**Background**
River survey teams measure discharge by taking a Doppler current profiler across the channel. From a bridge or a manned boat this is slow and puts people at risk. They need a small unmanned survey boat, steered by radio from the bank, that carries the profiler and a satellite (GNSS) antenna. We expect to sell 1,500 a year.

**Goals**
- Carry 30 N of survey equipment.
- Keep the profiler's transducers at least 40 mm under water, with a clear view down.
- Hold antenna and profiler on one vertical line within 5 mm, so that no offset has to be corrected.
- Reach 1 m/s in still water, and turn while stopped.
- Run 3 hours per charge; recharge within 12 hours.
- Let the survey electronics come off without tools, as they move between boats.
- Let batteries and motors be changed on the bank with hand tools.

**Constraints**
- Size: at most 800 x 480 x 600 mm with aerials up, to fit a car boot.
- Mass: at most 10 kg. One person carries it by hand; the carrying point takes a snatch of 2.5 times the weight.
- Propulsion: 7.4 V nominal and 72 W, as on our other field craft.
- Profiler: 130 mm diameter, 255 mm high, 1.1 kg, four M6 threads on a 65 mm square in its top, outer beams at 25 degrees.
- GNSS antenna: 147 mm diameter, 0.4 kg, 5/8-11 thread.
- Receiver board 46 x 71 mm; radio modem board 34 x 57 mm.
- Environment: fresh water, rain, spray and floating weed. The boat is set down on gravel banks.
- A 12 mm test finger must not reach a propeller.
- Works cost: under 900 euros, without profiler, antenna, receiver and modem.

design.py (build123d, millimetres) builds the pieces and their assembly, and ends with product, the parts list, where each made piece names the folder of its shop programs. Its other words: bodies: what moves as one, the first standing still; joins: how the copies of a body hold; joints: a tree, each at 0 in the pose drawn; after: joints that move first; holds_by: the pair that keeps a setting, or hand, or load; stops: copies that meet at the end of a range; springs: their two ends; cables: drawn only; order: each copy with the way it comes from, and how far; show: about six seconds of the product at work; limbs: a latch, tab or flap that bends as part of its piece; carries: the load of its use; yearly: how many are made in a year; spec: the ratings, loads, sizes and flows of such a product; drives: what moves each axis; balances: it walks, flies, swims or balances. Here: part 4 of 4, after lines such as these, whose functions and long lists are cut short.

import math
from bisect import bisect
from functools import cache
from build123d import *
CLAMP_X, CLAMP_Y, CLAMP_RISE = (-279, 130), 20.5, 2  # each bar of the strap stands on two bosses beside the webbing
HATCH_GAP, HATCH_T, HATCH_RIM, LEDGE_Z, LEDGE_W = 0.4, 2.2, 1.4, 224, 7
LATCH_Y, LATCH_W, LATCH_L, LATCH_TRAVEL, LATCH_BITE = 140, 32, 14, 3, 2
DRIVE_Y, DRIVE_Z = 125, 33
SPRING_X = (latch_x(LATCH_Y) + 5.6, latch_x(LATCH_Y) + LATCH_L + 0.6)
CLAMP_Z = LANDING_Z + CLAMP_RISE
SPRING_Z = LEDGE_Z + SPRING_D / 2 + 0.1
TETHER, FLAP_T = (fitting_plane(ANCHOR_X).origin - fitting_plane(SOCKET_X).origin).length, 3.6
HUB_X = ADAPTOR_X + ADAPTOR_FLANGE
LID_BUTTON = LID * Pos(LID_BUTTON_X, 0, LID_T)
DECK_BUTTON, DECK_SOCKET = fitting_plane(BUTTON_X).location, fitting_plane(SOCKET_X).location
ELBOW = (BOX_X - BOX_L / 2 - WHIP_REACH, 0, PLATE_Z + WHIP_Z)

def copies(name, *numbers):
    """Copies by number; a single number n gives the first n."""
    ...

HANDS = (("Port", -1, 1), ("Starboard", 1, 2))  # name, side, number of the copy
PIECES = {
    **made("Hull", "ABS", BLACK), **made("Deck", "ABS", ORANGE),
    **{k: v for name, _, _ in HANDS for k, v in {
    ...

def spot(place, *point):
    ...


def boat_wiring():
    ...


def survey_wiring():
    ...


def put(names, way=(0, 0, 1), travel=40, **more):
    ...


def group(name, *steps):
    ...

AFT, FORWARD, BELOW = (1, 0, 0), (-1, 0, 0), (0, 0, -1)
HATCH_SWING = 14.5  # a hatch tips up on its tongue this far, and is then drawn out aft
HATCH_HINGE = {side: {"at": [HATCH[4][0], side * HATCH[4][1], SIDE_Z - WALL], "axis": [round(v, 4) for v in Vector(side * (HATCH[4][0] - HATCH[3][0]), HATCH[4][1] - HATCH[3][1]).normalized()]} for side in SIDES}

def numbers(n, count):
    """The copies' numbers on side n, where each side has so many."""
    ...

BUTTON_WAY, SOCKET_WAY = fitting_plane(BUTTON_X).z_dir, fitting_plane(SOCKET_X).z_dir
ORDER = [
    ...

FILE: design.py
    group("box", {"put": ["Box-1"]}, put(copies("Knob stud", 2) + copies("Locating stud", 2), travel=100), put(copies("Standoff", 10), BELOW, 20),
          put("Carrier board-1", travel=60), put(copies("Pillar", 8), travel=65), put(["GNSS receiver-1", "Radio modem-1"], travel=50), put(copies("Module screw", 8), travel=15),
          put("TNC socket-1", (0, -1, 0), 20), put("TNC nut-1", (0, 1, 0), 15),
          put(copies("Side pad", 2), travel=70), put("Survey pack-1", travel=70), put("Pack pad-1"), put("Pack holder-1", travel=60), put(copies("Holder screw", 2), travel=15),
          put("Box socket-1", (0, 1, 0), 25), put("Box charge socket-1", FORWARD, 25), put("Box socket cap-1", FORWARD, 15),
          put("SMA socket-1", AFT, 20), put("SMA nut-1", FORWARD, 15), put("Lid seal-1", travel=10),
          group("lid", {"put": ["Lid-1"]}, put(copies("Indicator", 3), BELOW, 15), put(["Switch body-1", "Switch button-1"], travel=45), put("Switch nut-1", BELOW, 45)),
          put("@lid", travel=45), put(copies("Lid screw", 6), travel=15)),
    put("@box", travel=40), put(copies("Star knob", 2), BELOW, 20), put("Mast-1", travel=25), put(["GNSS base-1", "GNSS rim-1", "GNSS dome-1"], travel=25), put("Antenna plug-1", BELOW, 15),
    put(["Profiler plug-2", "Receiver plug-1"], (0, 1, 0), 15),
    group("strap", {"put": ["Strap-1"]}, put(copies("Strap clamp", 2), (0, 1, 0), 45)), put("@strap", travel=15), put(copies("Deck screw", 5, 6, 7, 8), travel=12), put(["Whip base-1", "Whip-1"], FORWARD, 15)]

product = {
    "name": "Catamaran survey boat with Doppler profiler and GNSS",
    "yearly": 1500,
    "pieces": PIECES,
    "bodies": {"hull": ["Hull-1"],
               **{f"{name.lower()} shaft": [f"Motor spindle-{n}", f"Coupler-{n}", f"Shaft-{n}", f"Propeller adaptor-{n}", f"Drive pin-{n}", f"{name} propeller-1",
                                           f"Propeller washer-{n}", f"Propeller nut-{n}", *copies("Set screw", 2 * n - 1, 2 * n), *copies("Thrust washer", 2 * n - 1, 2 * n)] for name, _, n in HANDS},
               **{f"{name.lower()} latch": [f"{name} latch-1", *copies("Latch washer", 2 * n - 1, 2 * n), *copies("Latch screw", 2 * n - 1, 2 * n)] for name, _, n in HANDS},
               **{f"{name.lower()} hatch": [f"{name} hatch-1"] for name, _, _ in HANDS},
               "whip": ["Whip-1"], "deck button": ["Lit switch button-1"], "box button": ["Switch button-1"]},
    # Set, motor and bracket screws go in with threadlocker, and stern tubes, gland rings and adaptors with retaining compound.
    # The drive screws go in dry, each with a nylon locking patch: their inserts are open to the hull's ABS.
    # The stern tubes take no grease gun: their grease is renewed with the shaft drawn out aft.
    # Buttons, sockets and breather seal on the rings that they are sold with, which aren't drawn
    "joins": [*([f"{piece}-{k}", f"{seat}-{n}", "press"] for n in (1, 2) for k, seat in zip(numbers(n, 2), ("Drive housing", "Stern tube")) for piece in ("Bush", "Lip seal", "Gland ring")),
              *(join for name, _, n in HANDS for join in (
                  [f"Stern tube-{n}", f"Drive housing-{n}", "press"], [f"Propeller adaptor-{n}", f"Shaft-{n}", "glue"], ["Strap-1", f"Strap clamp-{n}", "tie"],
                  [f"{name} lens-1", "Deck-1", "glue"], [f"Lamp board-{n}", f"{name} reflector-1", "glue"], [f"Tail lamp-{n}", "Deck-1", "glue"], [f"Hatch gasket-{n}", "Deck-1", "glue"],
                  [f"Pack band-{n}", f"Battery tray-{n}", "tie"], [f"Pack band-{n}", f"Drive pack-{n}", "tie"], [f"Fuse holder-{n}", f"Battery tray-{n}", "rests"],
                  [f"Latch cover-{n}", "Deck-1", "glue"], [f"Tongue cover-{n}", "Deck-1", "glue"], [f"Pack plug-{n}", f"Pack band-{n}", "rests"],
                  [f"Motor fuse holder-{n}", f"Battery tray-{n}", "rests"], [f"Motor plug-{n}", f"Battery tray-{n}", "rests"])),
              *([copy, "Deck-1", "glue"] for copy in copies("Deck clip", 6)), *([copy, "Hull-1", "press"] for copy in copies("Drive insert", 4)),
              *([copy, "Deck-1", "press"] for copy in copies("Deck insert", 8)), ["Chevron-1", "Deck-1", "glue"], ["Radio aerial-1", "Deck-1", "glue"], ["Socket cap-1", "Deck-1", "snap"],
              ["Mast collar-1", "Bridge plate-1", "weld"], *([copy, "Box-1", "press"] for copy in copies("Standoff", 10) + copies("Knob stud", 2) + copies("Locating stud", 2)),
              *([copy, "Lid-1", "glue"] for copy in copies("Indicator", 3)), ["Pack pad-1", "Survey pack-1", "glue"], *([copy, "Box-1", "glue"] for copy in copies("Side pad", 2))],
    "joints": [*({"name": f"{name.lower()} propeller", "type": "hinge", "on": "hull", "moves": f"{name.lower()} shaft", "at": [HUB_X, side * DRIVE_Y, DRIVE_Z], "axis": [-side, 0, 0]} for name, side, _ in HANDS),
               {"name": "whip elbow", "type": "hinge", "on": "hull", "moves": "whip", "at": list(ELBOW), "axis": [0, -1, 0], "range": [0, 90], "holds_by": ["Whip base-1", "Whip-1"]},
               *({"name": f"{name.lower()} latch", "type": "slide", "on": "hull", "moves": f"{name.lower()} latch", "at": [SPRING_X[0], side * LATCH_Y, LEDGE_Z], "axis": [1, 0, 0], "range": [0, LATCH_TRAVEL]} for name, side, _ in HANDS),
               # A hatch has no hinge: it tips on its tongue and then comes right off
               *({"name": f"{name.lower()} hatch", "type": "hinge", "on": "hull", "moves": f"{name.lower()} hatch", **HATCH_HINGE[side], "range": [0, HATCH_SWING],
                  "after": {f"{name.lower()} latch": LATCH_TRAVEL}, "holds_by": "hand"} for name, side, _ in HANDS),
               {"name": "deck button", "type": "slide", "on": "hull", "moves": "deck button", "at": list(DECK_BUTTON.position), "axis": list(-BUTTON_WAY), "range": [0, 2.5]},
               {"name": "box button", "type": "slide", "on": "hull", "moves": "box button", "at": list(LID_BUTTON.position), "axis": [0, 0, -1], "range": [0, 2.5]}],
    "stops": [{"joint": f"{name.lower()} latch", "at": at, "between": [f"{name} latch-1", "Deck-1"]} for name, _, _ in HANDS for at in (0, LATCH_TRAVEL)]
             + [{"joint": f"{name.lower()} hatch", "at": HATCH_SWING, "between": [f"{name} hatch-1", "Deck-1"]} for name, _, _ in HANDS],
    "limbs": [{"name": "socket flap", "of": "Socket cap-1", "box": [[-11.5, -11, -3], [11, 11, 5]], "at": list(spot(DECK_SOCKET, -11.5, 0, FLAP_T)), "axis": [0, -1, 0], "range": [0, 120]}],
    "springs": [{"copy": f"Latch spring-{n}", "from": [f"{name.lower()} latch", [SPRING_X[0], side * LATCH_Y, SPRING_Z]], "to": ["hull", [SPRING_X[1], side * LATCH_Y, SPRING_Z]]} for name, side, n in HANDS],
    # The 12 V winding on 7.4 V: 9,250 rpm free and 0.12 N m stalled; 0.03 N m at 6,900 rpm takes 4.9 A and drives 3.2 L/s out at 2.5 m/s.
    # That is about 5 N of thrust a side, against 10 to 11.5 N of drag at 1 m/s: 0.9 to 1 m/s. The packs' 36 Ah last 3.3 hours at that.
    "drives": [{"joint": f"{name.lower()} propeller", "by": [f"Motor-{n}", f"Motor spindle-{n}"], "rated": 0.03, "peak": 0.1, "speed": 41400, "brake": False} for name, _, n in HANDS],
    "balances": True,
    # Boat rail, 7.4 V: two packs, each through its plug, its 15 A fuse and 1.5 mm2 wire to an ideal diode of its own on the controller, so that neither feeds the other; 10 A running, 28 A peak.
    #   The deck button turns on the controller's main switch, so it cuts both drives and all lamps.
    #   The charge socket takes a 15 to 19 V, 3 A adapter, through a 5 A fuse and an ideal diode, so its pin is dead. The charger gives each pack 2 A, and reads its thermistor: 10 hours.
    #   Each pack's feed to the charger has a 3 A fuse beside its socket on the controller. The deck button's ring is green while a pack charges, and red if one is too hot, too cold or faulty.
    #   Each motor: an H-bridge of four MOSFETs (35 A), a 3 milliohm shunt and a 7.5 A fuse under the hatch, on a 1 mm2 pair with a plug. A jammed motor takes 16.6 A, 220 % of its fuse.
    #   Headlamps 2 x 54 mA and tail lamps 2 x 16 mA (0.19 A in all on full packs), each on its own pair, all behind a self-resetting 0.35 A fuse.
    #   3.3 V, 0.15 A from the controller's regulator: current amplifiers, microcontroller and 433 MHz radio with its aerial under the foredeck.
    #   The program, which is no part of this design, must ramp the throttle over 4 s, stop a motor that takes over 7 A for half a second, and stop both when the signal is lost.
    # Survey rail, 14.8 V: the box's pack, through the lid's button and a 2 A fuse on the carrier board; 0.6 A.
    #   The capped M12 socket, B-coded so that the profiler's lead doesn't fit, takes a 24 V, 1 A adapter through a fuse and a blocking diode, so its pins are dead.
    #   The carrier's charger gives the pack 1 A to 16.5 V through a fuse of its own, and waits while the pack's thermistor reads under 0 or over 40 C: 4 hours.
    #   Profiler: 14.8 V and RS-232 on the M12 cable. 5 V, 0.8 A from the carrier's converter: receiver and modem, on four wires each; all logic runs on 3.3 V.
    #   Three indicators on the carrier's outputs; two also show charging and a charge fault. The GNSS antenna is fed through its coaxial cable; the whip hangs on the modem's pigtail.
    "cables": boat_wiring() + survey_wiring(),
    "order": ORDER,
    "show": [{"move": {"deck button": 2.5, "box button": 2.5}, "seconds": 0.4}, {"light": True, "move": {"deck button": 1.5, "box button": 1.5}, "seconds": 0.4},
             {"move": {"port propeller": 1440, "starboard propeller": 1440}, "seconds": 2, "steady": True},
             {"move": {"port propeller": 2160, "starboard propeller": 720}, "seconds": 1.2, "steady": True},
             {"move": {"whip elbow": 90}, "seconds": 1}, {"move": {"whip elbow": 0}, "seconds": 1}],
    "carries": [{"on": ["Bridge plate-1"], "newtons": 30}],
    "spec": {"size": [715, 428, 535], "grams": 8000, "volts": 7.4, "watts": 72, "run_hours": 3,
             "loads": [{"on": f"Strap clamp-{n}", "newtons": 170, "way": [way * 0.64, 0, 0.77], "at": [x, 0, CLAMP_Z]} for n, way, x in zip((1, 2), (1, -1), CLAMP_X)]},
}
